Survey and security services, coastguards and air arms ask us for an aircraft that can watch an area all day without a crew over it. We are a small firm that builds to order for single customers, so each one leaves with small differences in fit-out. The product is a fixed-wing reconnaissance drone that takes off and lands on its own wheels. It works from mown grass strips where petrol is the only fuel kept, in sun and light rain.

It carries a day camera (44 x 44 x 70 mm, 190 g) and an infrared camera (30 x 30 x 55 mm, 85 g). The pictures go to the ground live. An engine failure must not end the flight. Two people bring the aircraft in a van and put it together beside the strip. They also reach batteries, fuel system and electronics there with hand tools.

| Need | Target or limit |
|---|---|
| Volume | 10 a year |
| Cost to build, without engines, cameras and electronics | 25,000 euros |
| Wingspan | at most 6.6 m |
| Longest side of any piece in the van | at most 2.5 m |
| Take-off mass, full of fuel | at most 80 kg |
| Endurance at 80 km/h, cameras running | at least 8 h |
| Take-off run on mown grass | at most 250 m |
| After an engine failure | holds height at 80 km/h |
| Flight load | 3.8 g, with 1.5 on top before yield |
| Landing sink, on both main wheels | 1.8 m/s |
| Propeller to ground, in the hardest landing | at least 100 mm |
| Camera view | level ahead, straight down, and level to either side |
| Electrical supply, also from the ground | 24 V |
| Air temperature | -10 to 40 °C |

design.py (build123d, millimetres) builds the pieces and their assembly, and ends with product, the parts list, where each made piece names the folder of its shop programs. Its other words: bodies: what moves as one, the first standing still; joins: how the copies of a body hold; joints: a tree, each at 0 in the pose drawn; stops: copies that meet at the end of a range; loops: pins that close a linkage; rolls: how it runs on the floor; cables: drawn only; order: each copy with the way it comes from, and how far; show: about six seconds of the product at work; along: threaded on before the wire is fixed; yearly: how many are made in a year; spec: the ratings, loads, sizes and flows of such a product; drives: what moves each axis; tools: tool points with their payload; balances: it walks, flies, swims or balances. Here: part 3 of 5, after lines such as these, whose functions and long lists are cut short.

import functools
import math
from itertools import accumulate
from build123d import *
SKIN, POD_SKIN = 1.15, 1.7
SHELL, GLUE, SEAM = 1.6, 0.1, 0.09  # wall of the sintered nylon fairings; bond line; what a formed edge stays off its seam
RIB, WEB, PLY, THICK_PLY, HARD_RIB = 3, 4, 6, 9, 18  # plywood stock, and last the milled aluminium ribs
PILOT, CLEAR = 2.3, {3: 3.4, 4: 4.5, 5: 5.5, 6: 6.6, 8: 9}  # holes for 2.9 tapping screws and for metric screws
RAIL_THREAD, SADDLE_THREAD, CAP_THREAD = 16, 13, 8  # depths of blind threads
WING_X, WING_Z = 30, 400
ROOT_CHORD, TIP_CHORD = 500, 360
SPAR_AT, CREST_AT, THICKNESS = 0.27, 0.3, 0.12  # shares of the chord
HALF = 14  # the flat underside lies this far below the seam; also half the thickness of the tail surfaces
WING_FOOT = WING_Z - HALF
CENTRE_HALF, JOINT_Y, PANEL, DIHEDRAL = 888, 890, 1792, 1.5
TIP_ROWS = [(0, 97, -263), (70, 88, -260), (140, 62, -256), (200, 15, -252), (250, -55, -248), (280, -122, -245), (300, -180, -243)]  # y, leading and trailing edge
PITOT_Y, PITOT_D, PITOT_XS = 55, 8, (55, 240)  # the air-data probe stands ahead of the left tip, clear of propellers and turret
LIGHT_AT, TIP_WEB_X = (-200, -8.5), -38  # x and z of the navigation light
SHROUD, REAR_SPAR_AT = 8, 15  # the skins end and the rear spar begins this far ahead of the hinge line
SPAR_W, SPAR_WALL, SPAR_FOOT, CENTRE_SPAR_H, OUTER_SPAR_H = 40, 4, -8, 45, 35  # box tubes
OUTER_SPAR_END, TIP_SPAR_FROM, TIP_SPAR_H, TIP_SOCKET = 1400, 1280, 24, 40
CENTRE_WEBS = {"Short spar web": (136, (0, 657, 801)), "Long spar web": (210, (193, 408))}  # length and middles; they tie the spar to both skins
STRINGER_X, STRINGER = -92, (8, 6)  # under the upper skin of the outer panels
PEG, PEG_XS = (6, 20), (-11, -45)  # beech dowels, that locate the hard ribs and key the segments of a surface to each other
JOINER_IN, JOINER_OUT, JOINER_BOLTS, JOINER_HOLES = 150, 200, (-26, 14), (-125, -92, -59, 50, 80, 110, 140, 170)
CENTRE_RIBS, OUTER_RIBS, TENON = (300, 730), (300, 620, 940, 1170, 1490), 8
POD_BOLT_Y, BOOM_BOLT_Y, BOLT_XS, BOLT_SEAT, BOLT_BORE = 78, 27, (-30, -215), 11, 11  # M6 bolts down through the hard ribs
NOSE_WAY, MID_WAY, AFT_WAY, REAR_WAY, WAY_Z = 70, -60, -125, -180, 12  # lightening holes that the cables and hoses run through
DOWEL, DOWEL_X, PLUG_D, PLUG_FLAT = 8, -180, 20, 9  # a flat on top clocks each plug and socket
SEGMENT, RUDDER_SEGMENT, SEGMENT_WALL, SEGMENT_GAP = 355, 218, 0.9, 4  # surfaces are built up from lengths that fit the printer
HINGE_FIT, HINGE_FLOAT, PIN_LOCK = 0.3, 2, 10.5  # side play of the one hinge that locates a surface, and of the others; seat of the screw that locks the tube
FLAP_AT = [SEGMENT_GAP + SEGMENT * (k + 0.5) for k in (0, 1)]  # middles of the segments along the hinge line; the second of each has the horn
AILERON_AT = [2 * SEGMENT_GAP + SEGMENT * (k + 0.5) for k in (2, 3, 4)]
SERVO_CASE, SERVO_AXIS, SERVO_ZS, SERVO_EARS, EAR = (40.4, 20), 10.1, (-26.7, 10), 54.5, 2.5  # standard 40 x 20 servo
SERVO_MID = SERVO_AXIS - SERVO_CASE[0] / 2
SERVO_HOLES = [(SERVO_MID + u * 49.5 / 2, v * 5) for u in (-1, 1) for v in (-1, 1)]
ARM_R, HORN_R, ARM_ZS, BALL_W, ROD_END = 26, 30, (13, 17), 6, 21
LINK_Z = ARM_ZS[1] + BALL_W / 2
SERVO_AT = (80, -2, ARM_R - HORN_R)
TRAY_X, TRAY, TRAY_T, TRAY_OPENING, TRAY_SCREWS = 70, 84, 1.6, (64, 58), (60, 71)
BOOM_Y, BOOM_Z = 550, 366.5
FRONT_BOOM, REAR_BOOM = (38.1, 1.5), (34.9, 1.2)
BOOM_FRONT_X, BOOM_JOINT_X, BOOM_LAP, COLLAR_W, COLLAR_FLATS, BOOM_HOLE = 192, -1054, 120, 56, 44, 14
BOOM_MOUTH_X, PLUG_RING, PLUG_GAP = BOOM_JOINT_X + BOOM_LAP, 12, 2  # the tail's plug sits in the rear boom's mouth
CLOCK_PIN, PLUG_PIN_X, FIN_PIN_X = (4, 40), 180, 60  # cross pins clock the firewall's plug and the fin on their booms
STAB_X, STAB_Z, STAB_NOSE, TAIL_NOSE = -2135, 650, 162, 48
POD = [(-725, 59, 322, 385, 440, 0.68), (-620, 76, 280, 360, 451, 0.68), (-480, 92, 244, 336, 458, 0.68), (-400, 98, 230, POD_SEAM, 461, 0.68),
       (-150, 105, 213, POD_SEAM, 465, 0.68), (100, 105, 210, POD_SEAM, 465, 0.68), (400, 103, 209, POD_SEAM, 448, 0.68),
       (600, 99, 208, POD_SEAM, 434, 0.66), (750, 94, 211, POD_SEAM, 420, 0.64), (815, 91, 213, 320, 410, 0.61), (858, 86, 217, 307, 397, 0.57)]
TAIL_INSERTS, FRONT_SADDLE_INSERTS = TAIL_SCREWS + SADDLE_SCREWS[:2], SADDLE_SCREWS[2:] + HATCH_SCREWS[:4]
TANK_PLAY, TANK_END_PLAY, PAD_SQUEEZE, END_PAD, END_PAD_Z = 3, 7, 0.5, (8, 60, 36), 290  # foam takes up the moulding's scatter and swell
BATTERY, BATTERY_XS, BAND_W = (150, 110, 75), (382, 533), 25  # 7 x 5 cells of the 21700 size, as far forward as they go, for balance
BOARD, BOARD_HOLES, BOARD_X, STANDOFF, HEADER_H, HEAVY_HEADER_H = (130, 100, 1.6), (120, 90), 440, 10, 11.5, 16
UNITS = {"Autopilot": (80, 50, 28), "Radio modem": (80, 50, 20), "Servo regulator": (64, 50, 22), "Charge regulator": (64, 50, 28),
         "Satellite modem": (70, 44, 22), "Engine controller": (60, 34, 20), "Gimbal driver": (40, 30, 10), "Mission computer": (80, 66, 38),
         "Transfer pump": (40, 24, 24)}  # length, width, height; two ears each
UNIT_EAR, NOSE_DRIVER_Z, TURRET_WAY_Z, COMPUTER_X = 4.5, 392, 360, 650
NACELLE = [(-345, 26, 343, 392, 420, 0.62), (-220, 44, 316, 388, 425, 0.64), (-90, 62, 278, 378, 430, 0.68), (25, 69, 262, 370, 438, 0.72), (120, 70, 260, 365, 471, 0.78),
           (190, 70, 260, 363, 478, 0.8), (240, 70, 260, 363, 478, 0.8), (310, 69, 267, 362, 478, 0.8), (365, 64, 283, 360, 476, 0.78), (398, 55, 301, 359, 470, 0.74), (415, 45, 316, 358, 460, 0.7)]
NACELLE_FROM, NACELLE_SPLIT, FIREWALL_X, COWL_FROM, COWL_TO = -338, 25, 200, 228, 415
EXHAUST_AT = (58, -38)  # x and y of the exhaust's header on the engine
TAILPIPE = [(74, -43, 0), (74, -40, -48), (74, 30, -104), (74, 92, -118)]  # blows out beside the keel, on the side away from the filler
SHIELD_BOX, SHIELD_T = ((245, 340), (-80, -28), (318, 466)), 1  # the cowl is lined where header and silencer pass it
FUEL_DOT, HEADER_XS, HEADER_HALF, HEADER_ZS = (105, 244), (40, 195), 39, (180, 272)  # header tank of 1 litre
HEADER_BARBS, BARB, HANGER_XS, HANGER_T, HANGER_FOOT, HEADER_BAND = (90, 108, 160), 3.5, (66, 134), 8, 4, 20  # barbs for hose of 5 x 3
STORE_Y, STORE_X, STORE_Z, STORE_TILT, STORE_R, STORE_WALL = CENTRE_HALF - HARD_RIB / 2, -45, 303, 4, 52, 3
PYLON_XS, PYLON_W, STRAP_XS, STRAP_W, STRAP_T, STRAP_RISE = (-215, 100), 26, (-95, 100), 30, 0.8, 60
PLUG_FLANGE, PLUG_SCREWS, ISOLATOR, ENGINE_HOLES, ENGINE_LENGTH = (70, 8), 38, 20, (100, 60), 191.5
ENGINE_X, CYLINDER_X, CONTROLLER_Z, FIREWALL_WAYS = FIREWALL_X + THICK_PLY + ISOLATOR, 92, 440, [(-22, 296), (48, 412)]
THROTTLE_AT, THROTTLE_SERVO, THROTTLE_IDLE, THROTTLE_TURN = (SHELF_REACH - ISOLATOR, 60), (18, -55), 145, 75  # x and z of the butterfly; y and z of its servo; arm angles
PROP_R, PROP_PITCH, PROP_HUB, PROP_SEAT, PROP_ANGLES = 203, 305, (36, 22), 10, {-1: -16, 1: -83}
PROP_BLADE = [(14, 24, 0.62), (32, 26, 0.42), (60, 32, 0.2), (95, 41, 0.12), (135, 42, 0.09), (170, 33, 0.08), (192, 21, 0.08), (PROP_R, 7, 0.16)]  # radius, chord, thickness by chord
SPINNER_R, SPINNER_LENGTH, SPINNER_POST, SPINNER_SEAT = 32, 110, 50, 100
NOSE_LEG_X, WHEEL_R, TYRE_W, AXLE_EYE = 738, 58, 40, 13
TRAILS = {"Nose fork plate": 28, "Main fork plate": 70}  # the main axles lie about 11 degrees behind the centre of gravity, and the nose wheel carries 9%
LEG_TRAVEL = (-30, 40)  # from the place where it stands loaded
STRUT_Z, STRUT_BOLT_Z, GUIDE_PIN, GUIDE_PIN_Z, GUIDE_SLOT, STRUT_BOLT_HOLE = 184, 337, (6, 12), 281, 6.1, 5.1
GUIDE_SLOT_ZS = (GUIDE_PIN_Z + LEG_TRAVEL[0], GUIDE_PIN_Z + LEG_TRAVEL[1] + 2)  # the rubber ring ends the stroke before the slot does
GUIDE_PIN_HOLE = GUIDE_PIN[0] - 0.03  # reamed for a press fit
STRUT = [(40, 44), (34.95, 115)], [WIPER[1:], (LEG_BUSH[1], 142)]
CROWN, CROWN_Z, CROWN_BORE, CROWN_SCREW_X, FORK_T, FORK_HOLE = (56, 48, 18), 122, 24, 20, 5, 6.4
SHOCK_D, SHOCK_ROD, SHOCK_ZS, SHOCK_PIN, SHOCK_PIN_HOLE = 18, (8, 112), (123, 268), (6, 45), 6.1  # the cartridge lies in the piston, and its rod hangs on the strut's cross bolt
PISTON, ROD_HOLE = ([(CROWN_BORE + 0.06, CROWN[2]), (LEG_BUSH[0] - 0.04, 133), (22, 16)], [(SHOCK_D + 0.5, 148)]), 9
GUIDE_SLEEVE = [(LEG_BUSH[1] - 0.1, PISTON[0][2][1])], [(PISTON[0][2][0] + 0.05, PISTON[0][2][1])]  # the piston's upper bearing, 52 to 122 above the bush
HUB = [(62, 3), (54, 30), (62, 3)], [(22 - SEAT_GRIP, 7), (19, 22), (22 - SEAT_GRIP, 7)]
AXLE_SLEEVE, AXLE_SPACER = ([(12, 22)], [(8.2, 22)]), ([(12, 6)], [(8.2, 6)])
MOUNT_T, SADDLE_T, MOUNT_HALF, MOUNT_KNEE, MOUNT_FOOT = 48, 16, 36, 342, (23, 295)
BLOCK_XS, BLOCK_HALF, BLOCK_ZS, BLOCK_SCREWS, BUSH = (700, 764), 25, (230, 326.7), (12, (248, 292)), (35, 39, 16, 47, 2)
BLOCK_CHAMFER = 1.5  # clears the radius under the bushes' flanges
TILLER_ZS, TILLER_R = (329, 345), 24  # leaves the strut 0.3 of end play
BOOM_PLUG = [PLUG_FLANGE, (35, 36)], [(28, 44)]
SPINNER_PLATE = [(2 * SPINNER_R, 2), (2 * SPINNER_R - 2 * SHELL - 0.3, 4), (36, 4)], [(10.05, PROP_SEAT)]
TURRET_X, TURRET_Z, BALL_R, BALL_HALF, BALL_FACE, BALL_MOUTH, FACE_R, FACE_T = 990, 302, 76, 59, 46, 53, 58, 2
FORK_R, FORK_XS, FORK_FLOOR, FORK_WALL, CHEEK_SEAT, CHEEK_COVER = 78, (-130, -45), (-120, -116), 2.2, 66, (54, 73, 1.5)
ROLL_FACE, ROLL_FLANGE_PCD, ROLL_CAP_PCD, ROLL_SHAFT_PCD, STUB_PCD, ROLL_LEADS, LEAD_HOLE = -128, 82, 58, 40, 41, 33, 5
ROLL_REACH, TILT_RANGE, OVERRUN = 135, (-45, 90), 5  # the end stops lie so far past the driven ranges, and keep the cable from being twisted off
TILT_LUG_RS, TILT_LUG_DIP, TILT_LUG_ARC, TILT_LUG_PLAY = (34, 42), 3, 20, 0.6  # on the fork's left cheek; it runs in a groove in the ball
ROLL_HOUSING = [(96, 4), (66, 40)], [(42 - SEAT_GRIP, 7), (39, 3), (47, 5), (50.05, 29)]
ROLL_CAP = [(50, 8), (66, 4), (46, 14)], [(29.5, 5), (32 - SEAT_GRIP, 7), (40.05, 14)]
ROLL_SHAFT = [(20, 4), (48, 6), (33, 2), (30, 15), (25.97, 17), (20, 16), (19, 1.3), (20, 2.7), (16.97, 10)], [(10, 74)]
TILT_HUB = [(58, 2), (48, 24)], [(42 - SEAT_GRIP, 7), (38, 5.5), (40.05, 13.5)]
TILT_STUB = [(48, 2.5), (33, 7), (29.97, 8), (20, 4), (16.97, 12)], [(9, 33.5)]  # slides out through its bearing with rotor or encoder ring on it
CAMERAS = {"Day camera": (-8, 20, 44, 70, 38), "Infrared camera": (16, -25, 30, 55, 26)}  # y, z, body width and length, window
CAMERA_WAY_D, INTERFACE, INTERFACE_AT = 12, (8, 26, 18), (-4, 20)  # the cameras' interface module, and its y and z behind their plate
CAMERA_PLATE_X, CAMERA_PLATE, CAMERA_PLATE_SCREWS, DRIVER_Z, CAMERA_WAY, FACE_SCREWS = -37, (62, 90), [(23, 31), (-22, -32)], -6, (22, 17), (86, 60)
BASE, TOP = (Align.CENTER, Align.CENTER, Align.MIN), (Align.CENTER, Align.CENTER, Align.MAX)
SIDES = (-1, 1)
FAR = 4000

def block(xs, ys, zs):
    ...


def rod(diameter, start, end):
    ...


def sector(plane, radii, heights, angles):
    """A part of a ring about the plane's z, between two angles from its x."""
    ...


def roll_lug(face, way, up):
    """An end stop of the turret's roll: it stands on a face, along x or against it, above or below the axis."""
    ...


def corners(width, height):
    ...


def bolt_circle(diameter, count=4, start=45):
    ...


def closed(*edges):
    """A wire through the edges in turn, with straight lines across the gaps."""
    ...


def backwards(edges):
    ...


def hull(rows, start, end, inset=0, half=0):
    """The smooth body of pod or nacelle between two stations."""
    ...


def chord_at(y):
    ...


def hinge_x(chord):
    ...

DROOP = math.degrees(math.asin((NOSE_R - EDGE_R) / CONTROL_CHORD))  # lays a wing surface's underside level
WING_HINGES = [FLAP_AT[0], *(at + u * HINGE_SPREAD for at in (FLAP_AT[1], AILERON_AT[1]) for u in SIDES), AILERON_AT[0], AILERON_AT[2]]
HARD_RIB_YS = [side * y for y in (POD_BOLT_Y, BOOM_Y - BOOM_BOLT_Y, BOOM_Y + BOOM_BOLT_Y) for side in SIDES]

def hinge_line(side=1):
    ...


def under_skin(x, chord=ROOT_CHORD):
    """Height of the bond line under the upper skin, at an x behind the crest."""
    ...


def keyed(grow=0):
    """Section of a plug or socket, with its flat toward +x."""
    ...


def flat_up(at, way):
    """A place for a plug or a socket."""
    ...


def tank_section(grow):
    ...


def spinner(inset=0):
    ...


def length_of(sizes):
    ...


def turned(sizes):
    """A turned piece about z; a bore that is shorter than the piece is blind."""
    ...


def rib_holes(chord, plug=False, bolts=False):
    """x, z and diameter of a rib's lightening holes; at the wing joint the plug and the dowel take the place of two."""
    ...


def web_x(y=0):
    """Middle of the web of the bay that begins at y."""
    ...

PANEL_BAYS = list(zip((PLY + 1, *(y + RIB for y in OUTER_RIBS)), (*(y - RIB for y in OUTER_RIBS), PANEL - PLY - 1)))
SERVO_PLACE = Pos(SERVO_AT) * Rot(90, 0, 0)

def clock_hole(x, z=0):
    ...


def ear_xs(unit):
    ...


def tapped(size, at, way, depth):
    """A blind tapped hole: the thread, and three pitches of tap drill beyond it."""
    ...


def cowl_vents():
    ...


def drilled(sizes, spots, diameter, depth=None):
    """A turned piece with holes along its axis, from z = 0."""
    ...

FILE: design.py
def make_boom_plug():
    with BuildPart() as part:
        add(drilled(BOOM_PLUG, corners(PLUG_SCREWS, PLUG_SCREWS), 5))
        add(clock_hole(0, FIREWALL_X - PLUG_PIN_X), mode=Mode.SUBTRACT)
    return part.part


def make_header_hanger():
    """Is slid on the boom and bonded; the header tank is strapped to its foot. Its window lets the leg's bolt out."""
    r, foot = FRONT_BOOM[0] / 2 + GLUE, HEADER_ZS[1] + 2 * HANGER_FOOT
    with BuildPart() as part:
        with BuildSketch(Plane.YZ):
            Polygon((-HEADER_HALF, foot), (HEADER_HALF, foot), (r, BOOM_Z), (-r, BOOM_Z), align=None)
            with Locations((0, foot + 6)):
                SlotOverall(BOOM_Z - r - foot - 10, 26, rotation=90, align=(Align.MIN, Align.CENTER), mode=Mode.SUBTRACT)
        extrude(amount=HANGER_T / 2, both=True)
        add(rod(2 * r + 7, (-HANGER_T, 0, BOOM_Z), (HANGER_T, 0, BOOM_Z)))
        add(rod(2 * r, (-2 * HANGER_T, 0, BOOM_Z), (2 * HANGER_T, 0, BOOM_Z)), mode=Mode.SUBTRACT)
        split(bisect_by=Plane.XY.offset(WING_FOOT - 4), keep=Keep.BOTTOM)
        with Locations((0, 0, HEADER_ZS[1])):
            Box(HEADER_BAND + 6, 2 * HEADER_HALF, 2 * HANGER_FOOT, align=BASE)
        with Locations((0, 0, HEADER_ZS[1] + HANGER_FOOT)):
            Box(HEADER_BAND + 1, 2 * HEADER_HALF, 2, align=BASE, mode=Mode.SUBTRACT)
    return part.part


def make_spinner_plate():
    return turned(SPINNER_PLATE)


def make_spinner():
    """Centred on its plate, notched for the blades, and drawn on by a screw into the crankshaft."""
    with BuildPart() as part:
        add(spinner())
        add(spinner(SHELL), mode=Mode.SUBTRACT)
        add(rod(10, (0, 0, SPINNER_POST), (0, 0, SPINNER_SEAT)))
        with Locations((0, 0, SPINNER_LENGTH)):
            CounterBoreHole(CLEAR[4] / 2, 3.8, SPINNER_LENGTH - SPINNER_SEAT, SPINNER_LENGTH)
        with BuildSketch(Plane.YZ):
            with Locations((0, PROP_SEAT + PROP_HUB[1] + 3)):
                RectangleRounded(28, 60, 8, align=(Align.CENTER, Align.MAX))
        extrude(amount=SPINNER_R + 1, both=True, mode=Mode.SUBTRACT)
    return part.part


# ================================================================ landing gear; in the aircraft's z, about the leg
def boom_clamp(thickness, outline):
    """A saddle that is bolted under the wing, with the boom bonded in it."""
    r = FRONT_BOOM[0] / 2 + GLUE / 2
    with BuildPart() as part:
        with BuildSketch(Plane.YZ) as side:
            Polygon(*outline, *[(-y, z) for y, z in outline[::-1]], align=None)
            fillet(side.vertices().filter_by(lambda v: v.Y < WING_FOOT - 1), 8)
            with Locations((0, BOOM_Z + 20)):
                SlotCenterToCenter(40, 2 * r, rotation=90, mode=Mode.SUBTRACT)
        extrude(amount=thickness / 2, both=True)
        add([tapped(6, (0, side * BOOM_BOLT_Y, WING_FOOT), (0, 0, -1), SADDLE_THREAD) for side in SIDES], mode=Mode.SUBTRACT)
    return part.part


STRUT_TOP, CROWN_MID = STRUT_Z + length_of(STRUT), CROWN_Z + CROWN[2] / 2


def cross_bolt(half):
    """Clear through the near wall and tapped in the far one."""
    return rod(CLEAR[5], (half, 0, STRUT_BOLT_Z), (0, 0, STRUT_BOLT_Z)) + rod(5, (0, 0, STRUT_BOLT_Z), (-half, 0, STRUT_BOLT_Z))


def make_gear_mount():
    with BuildPart() as part:
        add(boom_clamp(MOUNT_T, [MOUNT_FOOT, (MOUNT_FOOT[0], MOUNT_KNEE - 18), (MOUNT_HALF, MOUNT_KNEE), (MOUNT_HALF, WING_FOOT)]))
        add([rod(BUSH[0], (0, 0, MOUNT_FOOT[1]), (0, 0, STRUT_TOP)), cross_bolt(MOUNT_T / 2)], mode=Mode.SUBTRACT)
    return part.part


def make_boom_saddle():
    return boom_clamp(SADDLE_T, [(MOUNT_FOOT[0], MOUNT_KNEE - 2), (MOUNT_HALF, MOUNT_KNEE + 18), (MOUNT_HALF, WING_FOOT)])


def strut_bolt_hole():
    return rod(STRUT_BOLT_HOLE, (-20, 0, STRUT_BOLT_Z), (20, 0, STRUT_BOLT_Z))


def make_strut():
    """The piston runs in its bush and the guide sleeve in its bore; two slots guide the piston's pins, and the shock absorber's rod passes its roof."""
    with BuildPart() as part:
        add(turned(STRUT))
        with BuildSketch(Plane.XZ):
            with Locations((0, sum(GUIDE_SLOT_ZS) / 2 - STRUT_Z)):
                SlotCenterToCenter(GUIDE_SLOT_ZS[1] - GUIDE_SLOT_ZS[0], GUIDE_SLOT, rotation=90)
        extrude(amount=20, both=True, mode=Mode.SUBTRACT)
        add(Pos(0, 0, -STRUT_Z) * strut_bolt_hole(), mode=Mode.SUBTRACT)
        with Locations((0, 0, length_of(STRUT))):
            Hole(SHOCK_ROD[0] / 2 + GLUE)
    return part.part


def cross_hole(diameter, z):
    return rod(diameter, (0, -CROWN[1], z), (0, CROWN[1], z))


def make_piston():
    """Houses the shock absorber, whose rod passes its head."""
    with BuildPart() as part:
        add(turned(PISTON))
        with Locations((0, 0, length_of(PISTON))):
            Hole(ROD_HOLE / 2)
        add([cross_hole(GUIDE_PIN_HOLE, GUIDE_PIN_Z - CROWN_Z), cross_hole(SHOCK_PIN_HOLE, CROWN[2] / 2)], mode=Mode.SUBTRACT)
    return part.part


def make_guide_sleeve():
    with BuildPart() as part:
        add(turned(GUIDE_SLEEVE))
        add(cross_hole(GUIDE_SLOT, length_of(GUIDE_SLEEVE) / 2), mode=Mode.SUBTRACT)
    return part.part


def make_fork_crown():
    with BuildPart() as part:
        Box(*CROWN, align=BASE)
        Hole(CROWN_BORE / 2)
        add(cross_hole(SHOCK_PIN_HOLE, CROWN[2] / 2), mode=Mode.SUBTRACT)
        add([tapped(6, (u * CROWN_SCREW_X, v * CROWN[1] / 2, CROWN[2] / 2), (0, -v, 0), SADDLE_THREAD) for u in SIDES for v in SIDES], mode=Mode.SUBTRACT)
    return part.part


def fork_plate(trail):
    top, axle = CROWN_Z + CROWN[2], Vector(-trail, WHEEL_R)
    back, knee = Vector(-CROWN[0] / 2, top), Vector(CROWN[0] / 2, CROWN_Z - 8)
    touch = lambda corner, way: axle + ((corner - axle).normalized() * AXLE_EYE).rotate(Axis.Z, way * math.degrees(math.acos(AXLE_EYE / (corner - axle).length)))
    with BuildPart() as part:
        with BuildSketch(Plane.XZ) as side:
            Polygon(back, touch(back, 1), touch(knee, -1), knee, (knee.X, top), align=None)
            fillet(side.vertices().group_by(Axis.Y)[-1], 2)
            with Locations(axle):
                Circle(AXLE_EYE)
                Circle(4.1, mode=Mode.SUBTRACT)
            with Locations(*[(u * CROWN_SCREW_X, CROWN_MID) for u in SIDES]):
                Circle(FORK_HOLE / 2, mode=Mode.SUBTRACT)
        extrude(amount=FORK_T / 2, both=True)
    return part.part


def make_nose_fork_plate():
    return fork_plate(TRAILS["Nose fork plate"])


def make_main_fork_plate():
    return fork_plate(TRAILS["Main fork plate"])


def make_wheel_hub():
    return turned(HUB)


def make_axle_sleeve():
    return turned(AXLE_SLEEVE)


def make_axle_spacer():
    return turned(AXLE_SPACER)


def make_steering_block():
    with BuildPart() as part:
        add(block(BLOCK_XS, (-BLOCK_HALF, BLOCK_HALF), BLOCK_ZS))
        with Locations((NOSE_LEG_X, 0, BLOCK_ZS[1])):
            Hole(BUSH[1] / 2)
        chamfer(part.edges().filter_by(GeomType.CIRCLE), BLOCK_CHAMFER)
        add([tapped(5, (BLOCK_XS[0], side * BLOCK_SCREWS[0], z), (1, 0, 0), SADDLE_THREAD) for side in SIDES for z in BLOCK_SCREWS[1]], mode=Mode.SUBTRACT)
    return part.part


def make_tiller():
    """Turns the nose strut through its cross bolt, and keeps it from dropping out."""
    with BuildPart() as part:
        with BuildSketch(Plane.XY.offset(TILLER_ZS[0])) as plan:
            Polygon((-TILLER_R, -TILLER_R + 2), (TILLER_R, -TILLER_R + 2), (TILLER_R, 14), (5, HORN_R + 6), (-5, HORN_R + 6), (-TILLER_R, 14), align=None)
            fillet(plan.vertices(), 5)
            Circle(BUSH[0] / 2, mode=Mode.SUBTRACT)
            with Locations((0, HORN_R)):
                Circle(1.5, mode=Mode.SUBTRACT)
        extrude(amount=TILLER_ZS[1] - TILLER_ZS[0])
        add(cross_bolt(TILLER_R), mode=Mode.SUBTRACT)
    return part.part


# ================================================================ camera turret
def make_roll_housing():
    end = length_of(ROLL_HOUSING)
    with BuildPart() as part:
        add(drilled(ROLL_HOUSING, bolt_circle(ROLL_FLANGE_PCD), CLEAR[4]))
        add([tapped(3, (x, y, end), (0, 0, -1), CAP_THREAD) for x, y in bolt_circle(ROLL_CAP_PCD)], mode=Mode.SUBTRACT)
        add(rod(LEAD_HOLE, (0, 0, ROLL_LEADS), (0, 40, ROLL_LEADS)), mode=Mode.SUBTRACT)  # for the motor's leads
    return part.part


def make_roll_cap():
    return drilled(ROLL_CAP, bolt_circle(ROLL_CAP_PCD), CLEAR[3])


def make_roll_shaft():
    return drilled(ROLL_SHAFT, bolt_circle(ROLL_SHAFT_PCD), 4, 11)


def make_tilt_hub():
    return turned(TILT_HUB)


def make_tilt_stub():
    return drilled(TILT_STUB, bolt_circle(STUB_PCD, 3, 0), CLEAR[3])


def stub_place(side):
    return Pos(0, side * (CHEEK_SEAT + TILT_STUB[0][0][1]), 0) * Rot(side * 90, 0, 0)


TILT_STOP = Plane((0, BALL_HALF, 0), (-1, 0, 0), (0, 1, 0))  # the ball's left flat; angles run from the rear, in the sense of the tilt


def make_turret_fork():
    """A collar that rolls with the shaft, and two cheeks; the cable runs in the left one."""
    gap = BALL_HALF + 1
    with BuildPart() as part:
        with BuildSketch():
            with BuildLine():
                Polyline((0, FORK_R), (FORK_XS[0], FORK_R), (FORK_XS[0], 0), (FORK_R, 0))
                RadiusArc((FORK_R, 0), (0, FORK_R), -FORK_R)
            make_face()
        revolve(axis=Axis.X)
        add(block((FORK_XS[1], FORK_R), (-gap, gap), (-FORK_R, FORK_R)), mode=Mode.SUBTRACT)
        for start, end in ((FORK_XS[0], FORK_FLOOR[0]), (FORK_FLOOR[1], FORK_XS[1] - 3)):
            add(rod(2 * (FORK_R - FORK_WALL), (start, 0, 0), (end, 0, 0)), mode=Mode.SUBTRACT)
        add(rod(2 * math.sqrt((BALL_R + 1.5) ** 2 - FORK_XS[1] ** 2), (FORK_XS[1] - 4, 0, 0), (FORK_XS[1] + 1, 0, 0)) & block((-FAR, 0), (-gap, gap), (-FORK_R, FORK_R)), mode=Mode.SUBTRACT)
        with BuildSketch(Plane.YZ.offset(FORK_FLOOR[0])):
            Circle(ROLL_SHAFT[0][0][0] / 2 + GLUE)
            with Locations(*bolt_circle(ROLL_SHAFT_PCD)):
                Circle(CLEAR[4] / 2)
        extrude(amount=5, mode=Mode.SUBTRACT)
        for side in SIDES:
            steps = [(TILT_STUB[0][1][0] + 0.2, gap - 1), (TILT_STUB[0][0][0] + 2, CHEEK_SEAT), (CHEEK_COVER[0] + 0.5, CHEEK_COVER[1] - 0.3)]
            add([rod(d, (0, side * y, 0), (0, side * 2 * FORK_R, 0)) for d, y in steps], mode=Mode.SUBTRACT)
            add([stub_place(side) * rod(4, (x, y, 0), (x, y, 10)) for x, y in bolt_circle(STUB_PCD, 3, 0)], mode=Mode.SUBTRACT)
        add(rod(4.5, (FORK_XS[1] - 5, CHEEK_COVER[1] - 2.6, 0), (-10, CHEEK_COVER[1] - 2.6, 0)), mode=Mode.SUBTRACT)
        add(roll_lug((FORK_FLOOR[0], 0, 0), -1, -1))
        add(sector(TILT_STOP, TILT_LUG_RS, (-TILT_LUG_DIP, gap - BALL_HALF), (-TILT_LUG_ARC / 2, TILT_LUG_ARC / 2)))
    return part.part


COVER_POST = CHEEK_COVER[1] - CHEEK_SEAT - TILT_STUB[0][0][1]


def make_cheek_cover():
    """Stands on the tilt stub's flange and shares its three screws; the cable turns under it."""
    with BuildPart() as part:
        with Locations((0, 0, -COVER_POST)):
            Cylinder(CHEEK_COVER[0] / 2, CHEEK_COVER[2], align=TOP)
        with Locations(*bolt_circle(STUB_PCD, 3, 0)):
            Cylinder(3.5, COVER_POST, align=TOP)
            Cylinder(CLEAR[3] / 2, COVER_POST + CHEEK_COVER[2], align=TOP, mode=Mode.SUBTRACT)
    return part.part

def make_camera_ball():
    """The ends of the groove in its left flat stop the tilt; the fork's lug enters by the slot at the rear as the ball slides in."""
    wall, (flange, barrel) = 2.2, TILT_HUB[0]
    inner, outer, depth = TILT_LUG_RS[0] - TILT_LUG_PLAY, TILT_LUG_RS[1] + TILT_LUG_PLAY, TILT_LUG_DIP + TILT_LUG_PLAY
    ends = [way * (OVERRUN + TILT_LUG_ARC / 2) - tilt for way, tilt in zip(SIDES, TILT_RANGE[::-1])]
    entry = outer * math.sin(math.radians(TILT_LUG_ARC / 2)) + TILT_LUG_PLAY
    with BuildPart() as part:
        Sphere(BALL_R, rotation=(90, 0, 0))
        add(block((-BALL_R, BALL_FACE), (-BALL_HALF, BALL_HALF), (-BALL_R, BALL_R)), mode=Mode.INTERSECT)
        with BuildPart(mode=Mode.SUBTRACT):
            Sphere(BALL_R - wall, rotation=(90, 0, 0))
            add(block((-BALL_R, BALL_FACE - 4), (wall - BALL_HALF, BALL_HALF - depth - wall), (-BALL_R, BALL_R)), mode=Mode.INTERSECT)
            add(rod(2 * BALL_MOUTH, (BALL_FACE - 5, 0, 0), (BALL_FACE, 0, 0)))
            add([rod(flange[0] + 4, (0, side * (BALL_HALF - 9), 0), (0, side * BALL_R, 0)) for side in SIDES], mode=Mode.SUBTRACT)
            add([rod(9, (BALL_FACE - 8, y, z), (BALL_R, y, z)) for y, z in corners(*FACE_SCREWS)], mode=Mode.SUBTRACT)
            add([rod(10, (-BALL_R, y, z), (CAMERA_PLATE_X, y, z)) for y, z in CAMERA_PLATE_SCREWS], mode=Mode.SUBTRACT)
        add(sector(TILT_STOP, (inner, outer), (-depth, 0), ends), mode=Mode.SUBTRACT)
        add(block((-BALL_R, -TILT_LUG_RS[0]), (BALL_HALF - depth, BALL_HALF), (-entry, entry)), mode=Mode.SUBTRACT)
        add(rod(barrel[0] + 2 * GLUE, (0, -BALL_R, 0), (0, BALL_R, 0)), mode=Mode.SUBTRACT)
        add([rod(flange[0] + 0.4, (0, side * (BALL_HALF - flange[1]), 0), (0, side * BALL_R, 0)) for side in SIDES], mode=Mode.SUBTRACT)
        add([rod(4, (x, y, z), (x - 8, y, z)) for x, spots in ((BALL_FACE, corners(*FACE_SCREWS)), (CAMERA_PLATE_X, CAMERA_PLATE_SCREWS)) for y, z in spots], mode=Mode.SUBTRACT)
    return part.part


def make_face_plate():
    with BuildPart() as part:
        with BuildSketch(Plane.YZ):
            Circle(FACE_R)
            for y, z, _, _, window in CAMERAS.values():
                with Locations((y, z)):
                    Circle(window / 2, mode=Mode.SUBTRACT)
            with Locations(*corners(*FACE_SCREWS)):
                Circle(CLEAR[3] / 2, mode=Mode.SUBTRACT)
        extrude(amount=FACE_T)
    return part.part


def camera_screws(camera):
    """y and z of a camera's two screws, in its own coordinates."""
    _, z, width, _, _ = CAMERAS[camera]
    return [(u * (width / 2 - 7), math.copysign(width / 2 - 7, z)) for u in SIDES]


def make_camera_plate():
    with BuildPart() as part:
        with BuildSketch(Plane.YZ):
            RectangleRounded(*CAMERA_PLATE, 14)
            with Locations(*CAMERA_PLATE_SCREWS, *[(CAMERAS[name][0] + y, CAMERAS[name][1] + z) for name in CAMERAS for y, z in camera_screws(name)]):
                Circle(CLEAR[3] / 2, mode=Mode.SUBTRACT)
            with Locations(*[(y, DRIVER_Z) for y in ear_xs("Gimbal driver")]):
                Circle(PILOT / 2, mode=Mode.SUBTRACT)
            with Locations(CAMERA_WAY):
                Circle(CAMERA_WAY_D / 2, mode=Mode.SUBTRACT)
        extrude(amount=FACE_T)
    return part.part


# ================================================================ bought parts
SOCKET_HEADS = {3: (5.5, 3, 2.5), 4: (7, 4, 3), 5: (8.5, 5, 4), 6: (10, 6, 5), 8: (13, 8, 6)}  # ISO 4762: diameter, height, key
BUTTON_HEADS = {3: (5.7, 1.65, 2), 4: (7.6, 2.2, 2.5), 6: (10.5, 3.3, 4)}  # ISO 7380
NUTS = {"ISO10511 M3": (3, 5.5, 2.4, 4), "ISO10511 M4": (4, 7, 3.2, 5), "ISO10511 M6": (6, 10, 5.2, 7), "ISO10511 M8": (8, 13, 6.8, 9.2),
        "ISO4032 M3": (3, 5.5, 2.4, 2.4), "ISO10511 M10": (10, 16, 8.4, 11.4), "ISO4035 M6": (6, 10, 3, 3), "Panel nut": (12, 17, 4, 4)}  # thread, across flats, hexagon's height, whole height
BEARINGS = {"608": (8, 12.5, 22, 7), "6804": (20, 23.8, 32, 7), "6806": (30, 34, 42, 7)}  # bore, inner ring, outside, width


def make_screw(size, length, button=False):
    diameter, height, key = (BUTTON_HEADS if button else SOCKET_HEADS)[size]
    with BuildPart() as part:
        Cylinder(diameter / 2, height, align=BASE)
        chamfer(part.edges().group_by(Axis.Z)[-1], 0.65 * height if button else 0.1 * height)
        Cylinder(size / 2, length, align=TOP)
        with BuildSketch(Plane.XY.offset(height)):
            RegularPolygon(key / 2, 6, major_radius=False)
        extrude(amount=-0.55 * height, mode=Mode.SUBTRACT)
    return part.part


def make_tapping_screw(length):
    with BuildPart() as part:
        with BuildSketch(Plane.XZ):
            Polygon((0, 2.4), (0, -length), (0.3, -length), (1.45, 2.3 - length), (1.45, 0), (2.75, 0), (2.75, 1.4), (1.8, 2.4), align=None)
        revolve(axis=Axis.Z)
        with Locations((0, 0, 2.4), Location((0, 0, 2.4), (0, 0, 90))):
            Box(2.8, 0.6, 2.4, mode=Mode.SUBTRACT)
    return part.part


def make_nut(name):
    size, flats, hexagon, height = NUTS[name]
    with BuildPart() as part:
        with BuildSketch():
            RegularPolygon(flats / 2, 6, major_radius=False)
        extrude(amount=hexagon)
        Cylinder(0.46 * flats, height, align=BASE)
        Cylinder(size / 2, height, align=BASE, mode=Mode.SUBTRACT)
    return part.part


def make_ring(bore, outside, start, end):
    """Inserts, washers, dowels, rods, panes and other plain round parts."""
    with BuildPart() as part:
        with BuildSketch(Plane.XY.offset(start)):
            Circle(outside / 2)
            if bore:
                Circle(bore / 2, mode=Mode.SUBTRACT)
        extrude(amount=end - start)
    return part.part


def make_stack(steps, start=0, bore=0):
    """A round part of (diameter, length) steps along z."""
    with BuildPart() as part:
        for (diameter, length), z in zip(steps, accumulate((length for _, length in steps), initial=start)):
            with Locations((0, 0, z)):
                Cylinder(diameter / 2, length, align=BASE)
        if bore:
            Hole(bore / 2)
    return part.part


def make_inner_ring(name):
    bore, inner, _, width = BEARINGS[name]
    return make_ring(bore, inner, 0, width)


def make_outer_ring(name):
    """With its balls and its two recessed seals."""
    _, inner, outside, width = BEARINGS[name]
    with BuildPart() as part:
        add(make_ring(inner + 0.06, outside, 0, width))
        with Locations((0, 0, 0), (0, 0, width)):
            Cylinder(outside / 2 - 1.7, 0.6, mode=Mode.SUBTRACT)
    return part.part


def make_circlip():
    with BuildPart() as part:
        with BuildSketch():
            with Locations((0, 0.5)):
                Circle(11.6)
            with Locations((-3.8, -11.2), (3.8, -11.2)):
                Circle(2.1)
                Circle(1, mode=Mode.SUBTRACT)
            Circle(9.5, mode=Mode.SUBTRACT)
            Rectangle(3.6, 15, align=(Align.CENTER, Align.MAX), mode=Mode.SUBTRACT)
        extrude(amount=1.2)
    return part.part


def make_standoff():
    with BuildPart() as part:
        with BuildSketch():
            RegularPolygon(2.75, 6, major_radius=False)
            Circle(1.5, mode=Mode.SUBTRACT)
        extrude(amount=STANDOFF)
    return part.part


def make_servo_case():
    """The ears' underside lies on z = 0, and the output turns about z."""
    with BuildPart() as part:
        with Locations((SERVO_MID, 0, SERVO_ZS[0])):
            Box(*SERVO_CASE, SERVO_ZS[1] - SERVO_ZS[0], align=BASE)
        fillet(part.edges().filter_by(Axis.Z), 1.5)
        with BuildSketch():
            with Locations((SERVO_MID, 0)):
                RectangleRounded(SERVO_EARS, SERVO_CASE[1] - 1, 1.5)
            with Locations(*SERVO_HOLES):
                Circle(1.6, mode=Mode.SUBTRACT)
        extrude(amount=EAR)
        with Locations((0, 0, SERVO_ZS[1])):
            Cylinder(6.5, 1.6, align=BASE)
            Cylinder(3, 12, mode=Mode.SUBTRACT)
    return part.part


def lever(zs, shaft):
    """An arm along -y, tapped M3 for a rod end, on a shaft of (diameter, start)."""
    with BuildPart() as part:
        with BuildSketch(Plane.XY.offset(zs[0])):
            Circle(5.5)
            with Locations((0, -ARM_R / 2)):
                SlotCenterToCenter(ARM_R, 8, rotation=90)
            with Locations((0, -ARM_R)):
                Circle(1.5, mode=Mode.SUBTRACT)
        extrude(amount=zs[1] - zs[0])
        add(rod(shaft[0], (0, 0, shaft[1]), (0, 0, zs[0])))
    return part.part


def make_servo_output():
    return lever(ARM_ZS, (5.94, SERVO_ZS[1] - 6))


def make_rod_end():
    """The ball's bore lies along z, the shank along x."""
    with BuildPart() as part:
        Cylinder(6, 4.5)
        add(rod(5.8, (4.5, 0, 0), (ROD_END, 0, 0)))
        add(rod(3, (ROD_END - 10, 0, 0), (ROD_END, 0, 0)), mode=Mode.SUBTRACT)
        Sphere(4, mode=Mode.SUBTRACT)
    return part.part


def make_rod_end_ball():
    with BuildPart() as part:
        Sphere(3.97)
        Box(10, 10, BALL_W, mode=Mode.INTERSECT)
        Hole(1.5)
    return part.part


def make_engine():
    """An upright four-stroke single with its mounting plate, carburettor and plug; the crankshaft lies along x."""
    x, z = THROTTLE_AT
    with BuildPart() as part:
        with BuildSketch(Plane.YZ):
            RectangleRounded(ENGINE_HOLES[0] + 20, ENGINE_HOLES[1] + 16, 9)
            with Locations(*corners(*ENGINE_HOLES)):
                Circle(3.25, mode=Mode.SUBTRACT)
            Circle(15, mode=Mode.SUBTRACT)
        extrude(amount=4)
        add([rod(10, (4, y, up), (52, y, up)) for y, up in corners(34, 34)])
        add([rod(58, (50, 0, 0), (128, 0, 0)), rod(40, (128, 0, 0), (150, 0, 0)), rod(26, (150, 0, 0), (176, 0, 0))])  # crankcase and nose
        with Locations((CYLINDER_X, 0, 0)):
            Cylinder(22, 84, align=BASE)
            with Locations(*[(0, 0, 36 + 6 * k) for k in range(8)]):
                Cylinder(31, 2, align=BASE)  # cooling fins
            with Locations((0, 0, 84)):
                Box(54, 50, 14, align=BASE)
            with Locations((6, -13, 98), (6, 13, 98)):
                Box(44, 15, 11, align=BASE)  # rocker covers
        add([rod(6, (CYLINDER_X + 34, side * 9, 18), (CYLINDER_X + 25, side * 13, 100)) for side in SIDES])  # pushrod tubes
        add(rod(13, (CYLINDER_X - 20, 0, 90), (CYLINDER_X - 46, 0, 102)))  # plug and its cap
        add([rod(26, (8, 0, z), (44, 0, z)), rod(14, (40, 0, z), (CYLINDER_X - 24, 0, 86)), rod(12, (x, 0, z), (x, 30, z)), rod(BARB, (14, 0, z), (14, -24, z))])  # carburettor
        add([rod(18, (8, 0, z), (36, 0, z)), rod(6, (x, -11, z), (x, 30, z)), rod(15, (132, 0, 0), (176, 0, 0))], mode=Mode.SUBTRACT)
    return part.part


def make_silencer():
    x, y = EXHAUST_AT
    with BuildPart() as part:
        add(rod(26, (30, y - 5, 0), (100, y - 5, 0)))
        fillet(part.edges().filter_by(GeomType.CIRCLE), 5)
        add([rod(12, start, end) for start, end in zip(TAILPIPE, TAILPIPE[1:])])
        add([rod(12, (x, y - 6, 0), (x, y, 72)), rod(12, (x, y, 72), (x + 20, y, 91)), rod(12, (x + 20, y, 91), (x + 20, -25, 91))])
        with Locations((x, y, 72), (x + 20, y, 91), *TAILPIPE[1:-1]):
            Sphere(6.5)
        add(rod(9, *TAILPIPE[-2:]), mode=Mode.SUBTRACT)
    return part.part


def make_crankshaft():
    """Along z from the engine's mounting face: journal, knurled drive washer and the M10 propeller thread, tapped M4 at its end."""
    with BuildPart() as part:
        add(make_stack([(14.94, 45), (20, 8.5), (36, 6), (10, SPINNER_POST)], 132))
        with Locations((0, 0, ENGINE_LENGTH + SPINNER_POST)):
            Hole(2, 14)
    return part.part


def make_alternator_rotor():
    with BuildPart() as part:
        add(make_ring(20, 56, 154, 182))
        add(make_ring(0, 49, 154, 178), mode=Mode.SUBTRACT)
    return part.part


def make_throttle_lever():
    """In the coordinates of a servo that stands at the butterfly."""
    return lever(ARM_ZS, (5.94, -11 - THROTTLE_SERVO[0]))


def make_propeller():
    """Two blades along x; it turns anticlockwise about z and pulls toward +z."""
    def section(r, chord, thickness):
        angle = math.degrees(math.atan(PROP_PITCH / (2 * math.pi * max(r, 45))))
        top, under = (Edge.make_bezier((chord * 0.45, 0), (chord * 0.45, way * thickness * chord), (0, way * thickness * chord * 0.9), (-chord * 0.55, way * 0.2)) for way in (0.9, -0.45))
        return Pos(r, 0, PROP_HUB[1] / 2) * Rot(angle, 0, 0) * Plane.YZ.location * closed(top, *backwards([under]))

    blade = Solid.make_loft([section(*row) for row in PROP_BLADE]) & block((0, PROP_R), (-50, 50), (0.5, PROP_HUB[1] - 0.5))
    with BuildPart() as part:
        Cylinder(PROP_HUB[0] / 2 + 1, PROP_HUB[1], align=BASE)
        add([blade, blade.rotate(Axis.Z, 180)])
        Hole(5.05)
    return part.part


def make_isolator():
    with BuildPart() as part:
        add(make_stack([(6, 18), (20, ISOLATOR)], -18))
        with Locations((0, 0, ISOLATOR)):
            Hole(3, 8)
    return part.part


def make_header_tank():
    with BuildPart() as part:
        add(block(HEADER_XS, (-HEADER_HALF, HEADER_HALF), HEADER_ZS))
        fillet(part.edges(), 14)
        with Locations(*[(x, 0, HEADER_ZS[1]) for x in HEADER_BARBS]):
            Cylinder(BARB / 2, 10, align=BASE)
    return part.part


def make_heat_shield():
    """A self-adhesive mat as it lies in the cowl, trimmed at the vents."""
    with BuildPart() as part:
        add(hull(NACELLE, COWL_FROM, COWL_TO - 2, SHELL + GLUE) & block(*SHIELD_BOX))
        add([hull(NACELLE, COWL_FROM, COWL_TO - 2, SHELL + GLUE + SHIELD_T), cowl_vents()], mode=Mode.SUBTRACT)
    return part.part


def make_hoop_pad():
    """Foam tape as it lies in a cradle."""
    with BuildPart() as part:
        with BuildSketch(Plane.YZ):
            RectangleRounded(*tank_section(TANK_PLAY))
            RectangleRounded(*tank_section(-PAD_SQUEEZE), mode=Mode.SUBTRACT)
        extrude(amount=PLY)
    return part.part


def make_end_pad():
    with BuildPart() as part:
        Box(*END_PAD, align=(Align.MIN, Align.CENTER, Align.CENTER))
    return part.part


def make_shock_absorber():
    """The cartridge's body, with the cross hole at its foot; in the aircraft's z."""
    with BuildPart() as part:
        add(make_ring(0, SHOCK_D, *SHOCK_ZS))
        add([cross_hole(SHOCK_PIN_HOLE, CROWN_MID), make_ring(0, SHOCK_ROD[0] + 0.06, STRUT_TOP - SHOCK_ROD[1] - LEG_TRAVEL[1] - 2, SHOCK_ZS[1])], mode=Mode.SUBTRACT)
    return part.part


def make_shock_absorber_rod():
    with BuildPart() as part:
        add(make_ring(0, SHOCK_ROD[0], STRUT_TOP - SHOCK_ROD[1], STRUT_TOP))
        add(strut_bolt_hole(), mode=Mode.SUBTRACT)
    return part.part


def make_camera_interface():
    with BuildPart() as part:
        Box(*INTERFACE, align=(Align.MAX, Align.CENTER, Align.CENTER))
    return part.part


def make_tank_strap():
    """A rubber-lined band round the drop tank, whose flat top passes through the pylon."""
    with BuildPart() as part:
        for grow, mode in ((STRAP_T, Mode.ADD), (0, Mode.SUBTRACT)):
            r, corner = STORE_R + grow, Vector(PYLON_W / 2 + 0.5 + grow / 2, STRAP_RISE + grow)
            touch = Vector(r, 0).rotate(Axis.Z, math.degrees(math.atan2(corner.Y, corner.X) - math.acos(r / corner.length)))
            with BuildSketch(Plane.YZ):
                with BuildLine():
                    ThreePointArc(touch, (0, -r), (-touch.X, touch.Y))
                    Polyline(touch, corner, (-corner.X, corner.Y), (-touch.X, touch.Y))
                make_face()
            extrude(amount=STRAP_W / 2, both=True, mode=mode)
    return part.part


def make_tyre():
    (flange, edge), (seat, width), _ = HUB[0]
    with BuildPart() as part:
        with BuildSketch(Plane.XZ) as section:
            with Locations((flange / 2, 0)):
                Rectangle(WHEEL_R - flange / 2, TYRE_W, align=(Align.MIN, Align.CENTER))
            fillet(section.vertices().group_by(Axis.X)[-1], 17)
            chamfer(section.vertices().group_by(Axis.X)[0], (TYRE_W - width) / 2 - 0.5)
            with Locations((seat / 2, 0)):
                Rectangle(10, width, align=(Align.MIN, Align.CENTER))
        revolve(axis=Axis.Z)
    return part.part


def make_stator(sizes):
    outside, gap, _, stack, winding = sizes
    return make_stack([(outside - 3.4, winding), (outside, stack), (outside - 3.4, winding)], -winding, gap)


def make_rotor(sizes):
    _, gap, bore, stack, _ = sizes
    return make_ring(bore, gap - 1.2, 0, stack + 1)


def make_camera(name):
    """Its back lies on x = 0."""
    _, _, width, length, window = CAMERAS[name]
    with BuildPart() as part:
        Box(length, width, width, align=(Align.MIN, Align.CENTER, Align.CENTER))
        fillet(part.edges().filter_by(Axis.X), 4)
        add(rod(window - 2, (length, 0, 0), (BALL_FACE - 3 - CAMERA_PLATE_X - FACE_T, 0, 0)))
        add([rod(3, (0, y, z), (6, y, z)) for y, z in camera_screws(name)], mode=Mode.SUBTRACT)
    return part.part


def make_unit(name):
    """A cased electronic unit on two ears, with its sockets on top."""
    length, width, height = UNITS[name]
    with BuildPart() as part:
        Box(length, width, height, align=BASE)
        fillet(part.edges().filter_by(Axis.Z), 3)
        with BuildSketch():
            SlotOverall(length + 4 * UNIT_EAR, 2 * UNIT_EAR)
            with Locations(*[(x, 0) for x in ear_xs(name)]):
                Circle(1.6, mode=Mode.SUBTRACT)
        extrude(amount=2)
        with Locations((0, 0, height)):
            with GridLocations(length / 4, 1, 3, 1):
                Box(length / 4 - 3, width - 14, 2, mode=Mode.SUBTRACT)
    return part.part


def make_boom_grommet():
    """Lines the cable hole in a boom, flush with the tube, whose top is z = 0."""
    with BuildPart() as part:
        add(make_ring(BOOM_HOLE - 2.5, BOOM_HOLE - GLUE, -4.5, 0))
        add(rod(REAR_BOOM[0] - GLUE, (-20, 0, -REAR_BOOM[0] / 2), (20, 0, -REAR_BOOM[0] / 2)), mode=Mode.INTERSECT)
    return part.part


def make_battery():
    with BuildPart() as part:
        Box(*BATTERY, align=BASE)
        fillet(part.edges().filter_by(Axis.X), 4)
    return part.part


def make_strap(width, zs, band):
    """A hook-and-loop strap round a block of this width, between two heights."""
    with BuildPart() as part:
        with BuildSketch(Plane.YZ):
            with Locations((0, sum(zs) / 2)):
                RectangleRounded(width + 2.4, zs[1] - zs[0] + 2.4, 1.4)
                Rectangle(width, zs[1] - zs[0], mode=Mode.SUBTRACT)
        extrude(amount=band / 2, both=True)
    return part.part


def make_antenna(kind):
    """Each stands on z = 0, on a hollow M6 stud."""
    with BuildPart() as part:
        if kind == "puck":
            Cylinder(34, 22, align=BASE)
            fillet(part.edges().group_by(Axis.Z)[-1], 14)
        elif kind == "stub":
            Cylinder(9, 95, align=BASE)
            fillet(part.edges().group_by(Axis.Z)[-1], 7)
        else:
            for z, shift, length, width in ((0, 0, 30, 12), (58, -8, 14, 6)):
                with BuildSketch(Plane.XY.offset(z)):
                    with Locations((shift, 0)):
                        SlotOverall(length, width)
            loft()
        Cylinder(3, 12, align=TOP)
    return part.part


def make_switch():
    """The case seats behind the skin at z = 0."""
    with BuildPart() as part:
        Box(13, 8, 12, align=TOP)
        Cylinder(3, 8, align=BASE)
        add(rod(3, (0, 0, 7), (1.2, 0, 18)))
    return part.part


def make_master_switch():
    """Its shoulder seats behind the skin at z = 0."""
    with BuildPart() as part:
        with Locations((0, 0, -2)):
            Box(32, 20, 22, align=TOP)
        add(make_stack([(16, 2), (12, 11)], -2))
        add(rod(5, (0, 0, 10), (3, 0, 26)))
    return part.part


def make_navigation_light():
    with BuildPart() as part:
        Cylinder(5, 10, align=BASE)
        fillet(part.edges().group_by(Axis.Z)[-1], 4.5)
        Cylinder(2, 10, align=TOP)
    return part.part


def make_harness_socket():
    with BuildPart() as part:
        extrude(keyed(), HARD_RIB + 4, dir=(0, 0, -1))
        Hole(7.5, 10)
    return part.part


def make_harness_plug():
    with BuildPart() as part:
        extrude(keyed(), PLUG_RING, dir=(0, 0, 1))
        Cylinder(7, 10, align=TOP)
    return part.part


# ================================================================ layout: where each copy sits, what holds it and how it goes in
AIRFRAME, HANDS = "airframe", {1: "left", -1: "right"}
AT, BODIES, RIBS, JOINS, JOINTS, LOOPS, STOPS, DRIVES, WHEELS = {}, {AIRFRAME: []}, {}, [], [], [], [], [], []
X, Y, Z, HERE = Vector(1, 0, 0), Vector(0, 1, 0), Vector(0, 0, 1), Location()
WING, STABILIZER, TURRET = Pos(WING_X, 0, WING_Z), Pos(STAB_X, 0, STAB_Z), Pos(TURRET_X, 0, TURRET_Z)
SHORT_TAPPING, TAPPING, LONG_TAPPING = (f"Tapping screw 2.9x{length}" for length in (6.5, 9.5, 13))
SERVO_RATING, SERVO_SPEED = (1.6, 4.9), 300  # N m continuous and at stall; degrees a second under load


def numbers(vector):
    return [round(value, 5) for value in vector]


def point(place, at=(0, 0, 0)):
    return (place * Pos(at)).position


def heading(place, way):
    return point(place, way) - place.position


def facing(at, way):
    return Plane(at, z_dir=way).location


class Bench:
    """What is put together in one place, step by step. Places and moves are in the bench's frame; a move leads from the place outward."""

    def __init__(self, name, frame=HERE, body=AIRFRAME):
        self.name, self.frame, self.body, self.steps = name, frame, body, []

    def copy(self, piece, place=HERE, body=None, **joins):
        AT.setdefault(piece, []).append(self.frame * place)
        name = f"{piece}-{len(AT[piece])}"
        BODIES.setdefault(body or self.body, []).append(name)
        JOINS.extend([name, other, kind] for kind, others in joins.items() for other in others)
        return name

    def step(self, names, *moves):
        path = [heading(self.frame, move) for move in moves]
        way = {"from": numbers(path[0].normalized()), "travel": round(path[0].length)} if len(path) == 1 else {"path": [numbers(move) for move in path]}
        self.steps.append({"put": names, **(way if path else {})})

    def put(self, piece, place=HERE, *moves, body=None, **joins):
        name = self.copy(piece, place, body, **joins)
        self.step([name], *moves)
        return name

    def thread(self, piece, place, **joins):
        self.steps.append({"put": [self.copy(piece, place, **joins)], "in_place": "threaded"})

    def mount(self, other, *moves):
        self.steps.append({"group": other.name, "steps": other.steps})
        self.step([f"@{other.name}"], *moves)

    def fasten(self, piece, places, travel=20, body=None, **joins):
        """Screws, nuts and inserts, each along its own axis."""
        batches = {}
        for place in places:
            batches.setdefault(tuple(numbers(heading(place, travel * Z))), []).append(self.copy(piece, place, body, **joins))
        for move, names in batches.items():
            self.step(names, Vector(move))

    def joint(self, name, on, place, way, kind="hinge", moves=None, **words):
        place = self.frame * place
        JOINTS.append({"name": name, "type": kind, "on": on, "moves": moves or name, "at": numbers(place.position), "axis": numbers(heading(place, way)), **words})

    def bearing(self, size, place, move, seat, outer_body, inner_body):
        inner = self.copy(f"Bearing {size} inner ring", place, inner_body)
        self.step([inner, self.copy(f"Bearing {size} outer ring", place, outer_body, press=[seat])], move)
        return inner


def servo(bench, name, place, move, turn=0):
    parts = [bench.copy("Servo", place), bench.copy("Servo output", place * Rot(0, 0, turn), f"{name} servo")]
    bench.step(parts, heading(place, move))
    bench.fasten(TAPPING, [place * Pos(x, y, EAR) for x, y in SERVO_HOLES], 12)
    bench.joint(f"{name} servo", AIRFRAME, place, Z)
    return parts


def push_rod(bench, name, place, parts, reach, move, turn=0, lever=HORN_R, horn=False):
    """The link from the arm of the servo at this place to the lever of the body that it drives; a plastic horn takes a nut."""
    near = place * Pos(Vector(0, -ARM_R, LINK_Z).rotate(Axis.Z, turn)) * Rot(0, 0, math.degrees(math.atan2(reach.Y, reach.X)))
    far, length = near * Pos(reach.length, 0, 0) * Rot(0, 0, 180), 5 * round((reach.length - 25) / 5)
    link = Bench(f"{name} link", bench.frame, f"{name} link")
    link.put(f"Push rod M3x{length}", near * facing((reach.length + length) / 2 * X, X))
    for end, body in ((near, f"{name} servo"), (far, name)):
        link.put("Nut M3", end * Pos(ROD_END, 0, 0) * Rot(0, 90, 90), heading(end, -14 * X))
        link.step([link.copy("Rod end", end), link.copy("Rod end ball", end, body)], heading(end, -12 * X))
    bench.mount(link, heading(place, move))
    bench.fasten("Screw M3x10", [near * Pos(0, 0, BALL_W / 2)], 12, f"{name} servo")
    if horn:
        bench.fasten("Screw M3x16", [far * Pos(0, 0, BALL_W / 2)], 18, name)
        bench.fasten("Lock nut M3", [far * Pos(0, 0, ARM_ZS[0] - LINK_Z) * Rot(180, 0, 0)], 8, name)
    else:
        bench.fasten("Screw M3x10", [far * Pos(0, 0, BALL_W / 2)], 12, name)
    bench.joint(f"{name} link", name, far, Z)
    LOOPS.append({"between": [f"{name} link", f"{name} servo"], "at": numbers(point(bench.frame * near)), "axis": numbers(heading(bench.frame * near, Z))})
    DRIVES.append({"joint": name, "by": parts, "rated": round(SERVO_RATING[0] * lever / ARM_R, 1), "peak": round(SERVO_RATING[1] * lever / ARM_R, 1), "speed": round(SERVO_SPEED * ARM_R / lever)})


def doubler(bench, station, skin):
    bench.put("Tray doubler", station * Pos(TRAY_X, 0, SKIN + GLUE - HALF), heading(station, 70 * Z), glue=[skin])


def control_surface(bench, name, line, station, spar, hinges, segments, pin, travel, limits):
    """Hinges along a line, and the surface, which is first bonded from segments of (piece, y, droop) and then hung on its dry hinge tube; last the servo's tray and the link at the station."""
    back, horn = heading(line, -40 * X), point(line.inverse() * station).Y
    for y in hinges:
        bench.put("Hinge", line * Pos(0, y, 0), back, glue=[spar])
    surface, parts, lean = Bench(name, bench.frame * line, name), [], Rot(0, -max(droop for *_, droop in segments), 0)
    segments = sorted(segments, key=lambda segment: segment[1])
    for k, (piece, y, droop) in enumerate(segments):
        seam = (y + segments[k - 1][1] - PEG[1]) / 2
        dowels = [surface.put("Dowel", lean * facing((x, seam, 0), Y), 30 * Y, glue=parts[-1:]) for x in PEG_XS if k]
        parts.append(surface.put(piece, Pos(0, y, 0) * Rot(0, -droop, 0), 30 * Y, glue=parts[-1:] + dowels))
    bench.mount(surface, back)
    middle = sum(y for _, y, _ in segments) / len(segments)
    bench.put(pin, station * Rot(0, 0, 180 * (middle < horn - 1)), heading(line, travel * Y), body=name)
    bench.fasten(TAPPING, [station * facing(-PIN_LOCK * Z, -Z)], body=name)
    bench.joint(name, AIRFRAME, station, -Y, range=list(limits))
    tray = Bench(f"{name} tray", bench.frame * station)
    tray.put("Servo tray")
    drive = servo(tray, name, SERVO_PLACE, 50 * Y)
    bench.mount(tray, heading(station, -40 * Z))
    bench.fasten(TAPPING, [station * facing((TRAY_X + x, y, -HALF - TRAY_T), -Z) for x, y in corners(*TRAY_SCREWS)])
    push_rod(bench, name, station * SERVO_PLACE, drive, -SERVO_AT[0] * X, -40 * Y, horn=True)


def panel_frame(side):
    return WING * Pos(0, side * JOINT_Y, 0) * Rot(side * DIHEDRAL, 0, 0)


def centre_wing(bench):
    spar = bench.put("Centre spar", WING)
    stock = [("Hard rib", y) for y in HARD_RIB_YS] + [(piece, side * y) for side in SIDES for piece, y in (*(("Centre rib", y) for y in CENTRE_RIBS), ("End rib", STORE_Y))]
    for piece, y in sorted(stock, key=lambda rib: abs(rib[1])):
        RIBS[y] = bench.put(piece, WING * Pos(0, y, 0), math.copysign(CENTRE_HALF + HARD_RIB - abs(y), y) * Y, glue=[spar])
        if piece == "Hard rib":
            ways = rib_holes(ROOT_CHORD, bolts=True)[abs(y) > POD_BOLT_Y:3]
            bench.fasten("Rib bush", [WING * facing((x, y + HARD_RIB / 2, z), Y) for x, z, _ in ways], 10, press=[RIBS[y]])
        if piece != "Centre rib":
            bench.fasten("Bolt sleeve", [WING * facing((x, y, BOLT_SEAT), -Z) for x in BOLT_XS], -70, glue=[RIBS[y]])
    for side in SIDES:
        bench.put("Harness socket", WING * flat_up((AFT_WAY, side * CENTRE_HALF, WAY_Z), side * Y), side * 30 * Y, glue=[RIBS[side * STORE_Y]])
        bench.put("Wing dowel", WING * facing((DOWEL_X, side * (CENTRE_HALF - HARD_RIB), 4), side * Y), side * 30 * Y, glue=[RIBS[side * STORE_Y]])
    line, ribs = WING * Pos(hinge_x(ROOT_CHORD), 0, 0), list(RIBS.values())
    rear = bench.put("Centre rear spar", line * Pos(REAR_SPAR_AT + WEB / 2, 0, 0), -30 * X, glue=ribs)
    for y in HARD_RIB_YS:
        bench.put("Dowel", line * facing((REAR_SPAR_AT, y, 0), X), -30 * X, glue=[rear, RIBS[y]])
    webs = [bench.put(piece, WING * Pos(web_x(), y, 0), -20 * X, glue=[spar]) for piece, (_, ys) in CENTRE_WEBS.items() for y in sorted({side * y for y in ys for side in SIDES})]
    frame = [*ribs, rear, *webs, bench.put("Centre nose strip", WING * Pos(SPAR_AT * ROOT_CHORD, 0, 0), 30 * X, glue=ribs)]
    lower = bench.put("Centre lower skin", WING, -40 * Z, glue=frame)
    upper = bench.put("Centre upper skin", WING, 70 * Z, glue=[*frame, lower])
    for k in range(-2, 3):
        bench.put("Trailing edge", line * Pos(0, k * SEGMENT, 0), -30 * X, glue=[rear, lower])
    saddle = bench.put("Front saddle", HERE, 170 * X, glue=[upper])
    shell_inserts(bench, POD, FRONT_SADDLE_INSERTS, POD_SKIN, saddle)
    return lower


def outer_wing(side):
    hand, out, turned_round = HANDS[side], side * Y, Rot(0, 0, 90 - 90 * side)
    bench, line = Bench(f"{hand} wing", panel_frame(side)), hinge_line(side)
    spar = bench.put("Outer spar", turned_round)
    tip_spar = bench.put("Tip spar", turned_round, 140 * out, glue=[spar])
    ribs = [bench.put("Root rib", Pos(0, side * PLY / 2, 0), -20 * out, glue=[spar])]
    for piece, y in (*zip((f"Panel rib {letter}" for letter in "ABCDE"), OUTER_RIBS), ("Tip rib", PANEL - PLY / 2)):
        ribs.append(bench.put(piece, Pos(0, side * y, 0), (PANEL + TIP_SOCKET + 10 - y) * out, glue=[spar if y < OUTER_SPAR_END else tip_spar]))
    bench.put("Harness plug", flat_up((AFT_WAY, 0, WAY_Z), out), -30 * out, glue=ribs[:1])
    rear = bench.put("Panel rear spar", line * Pos(REAR_SPAR_AT + WEB / 2, 0, 0) * turned_round, -30 * X, glue=ribs[1:-1])
    webs = [bench.put(f"Panel web {letter}", Pos(web_x(y), 0, 0) * turned_round, -20 * X, glue=[spar if y < OUTER_SPAR_END else tip_spar]) for letter, (y, _) in zip("ABCDEF", PANEL_BAYS)]
    rake = math.degrees(math.atan(SPAR_AT * (ROOT_CHORD - TIP_CHORD) / PANEL))
    frame = [*ribs, rear, *webs, bench.put("Panel nose strip", Pos(SPAR_AT * chord_at(PANEL / 2), side * PANEL / 2, 0) * Rot(0, 0, side * rake), 30 * X, glue=ribs)]
    lower = bench.put(f"{hand.title()} lower skin", HERE, -40 * Z, glue=frame)
    flap, aileron = (line * Pos(0, side * at[1], 0) for at in (FLAP_AT, AILERON_AT))
    for station in (flap, aileron):
        doubler(bench, station, lower)
    high, low = (under_skin(STRINGER_X, chord) for chord in (ROOT_CHORD, TIP_CHORD))
    stringer = bench.put("Stringer", Pos(STRINGER_X, side * PANEL / 2, (high + low) / 2) * Rot(-side * math.degrees(math.atan((high - low) / PANEL)), 0, 0), 30 * Z, glue=ribs)
    bench.put(f"{hand.title()} upper skin", HERE, 70 * Z, glue=[*frame, stringer, lower])
    for name, station, middles, pin, travel, limits in (("aileron", aileron, AILERON_AT, "Long hinge tube", -5.1, (-20, 20)), ("flap", flap, FLAP_AT, "Flap hinge tube", -2.1, (0, 35))):
        hinges = [side * y for y in WING_HINGES if middles[0] - SEGMENT / 2 < y < middles[-1] + SEGMENT / 2]
        segments = [("Wing horn segment", side * y, 0) if y == middles[1] else ("Control segment", side * y, DROOP) for y in middles]
        control_surface(bench, f"{hand} {name}", line, station, rear, hinges, segments, pin, side * travel * SEGMENT, limits)
    tip = bench.put(f"{hand.title()} wing tip", Pos(0, side * PANEL, 0), 60 * out, glue=[ribs[-1], tip_spar])
    bench.put(f"{hand.title()} navigation light", facing((LIGHT_AT[0], side * (PANEL + TIP_ROWS[-1][0]), LIGHT_AT[1]), out), 20 * out, glue=[tip])
    if side > 0:
        bench.put("Air-data probe", facing((PITOT_XS[0], PANEL + PITOT_Y, 0), X), 60 * X, glue=[tip])
    bench.put("Wing joiner", Rot(-side * DIHEDRAL, 0, 0) * turned_round, -(JOINER_OUT + 20) * out)
    bench.fasten("Screw M5x20", [Pos(0, side * JOINER_BOLTS[1], SPAR_FOOT + OUTER_SPAR_H)], 45)
    return bench
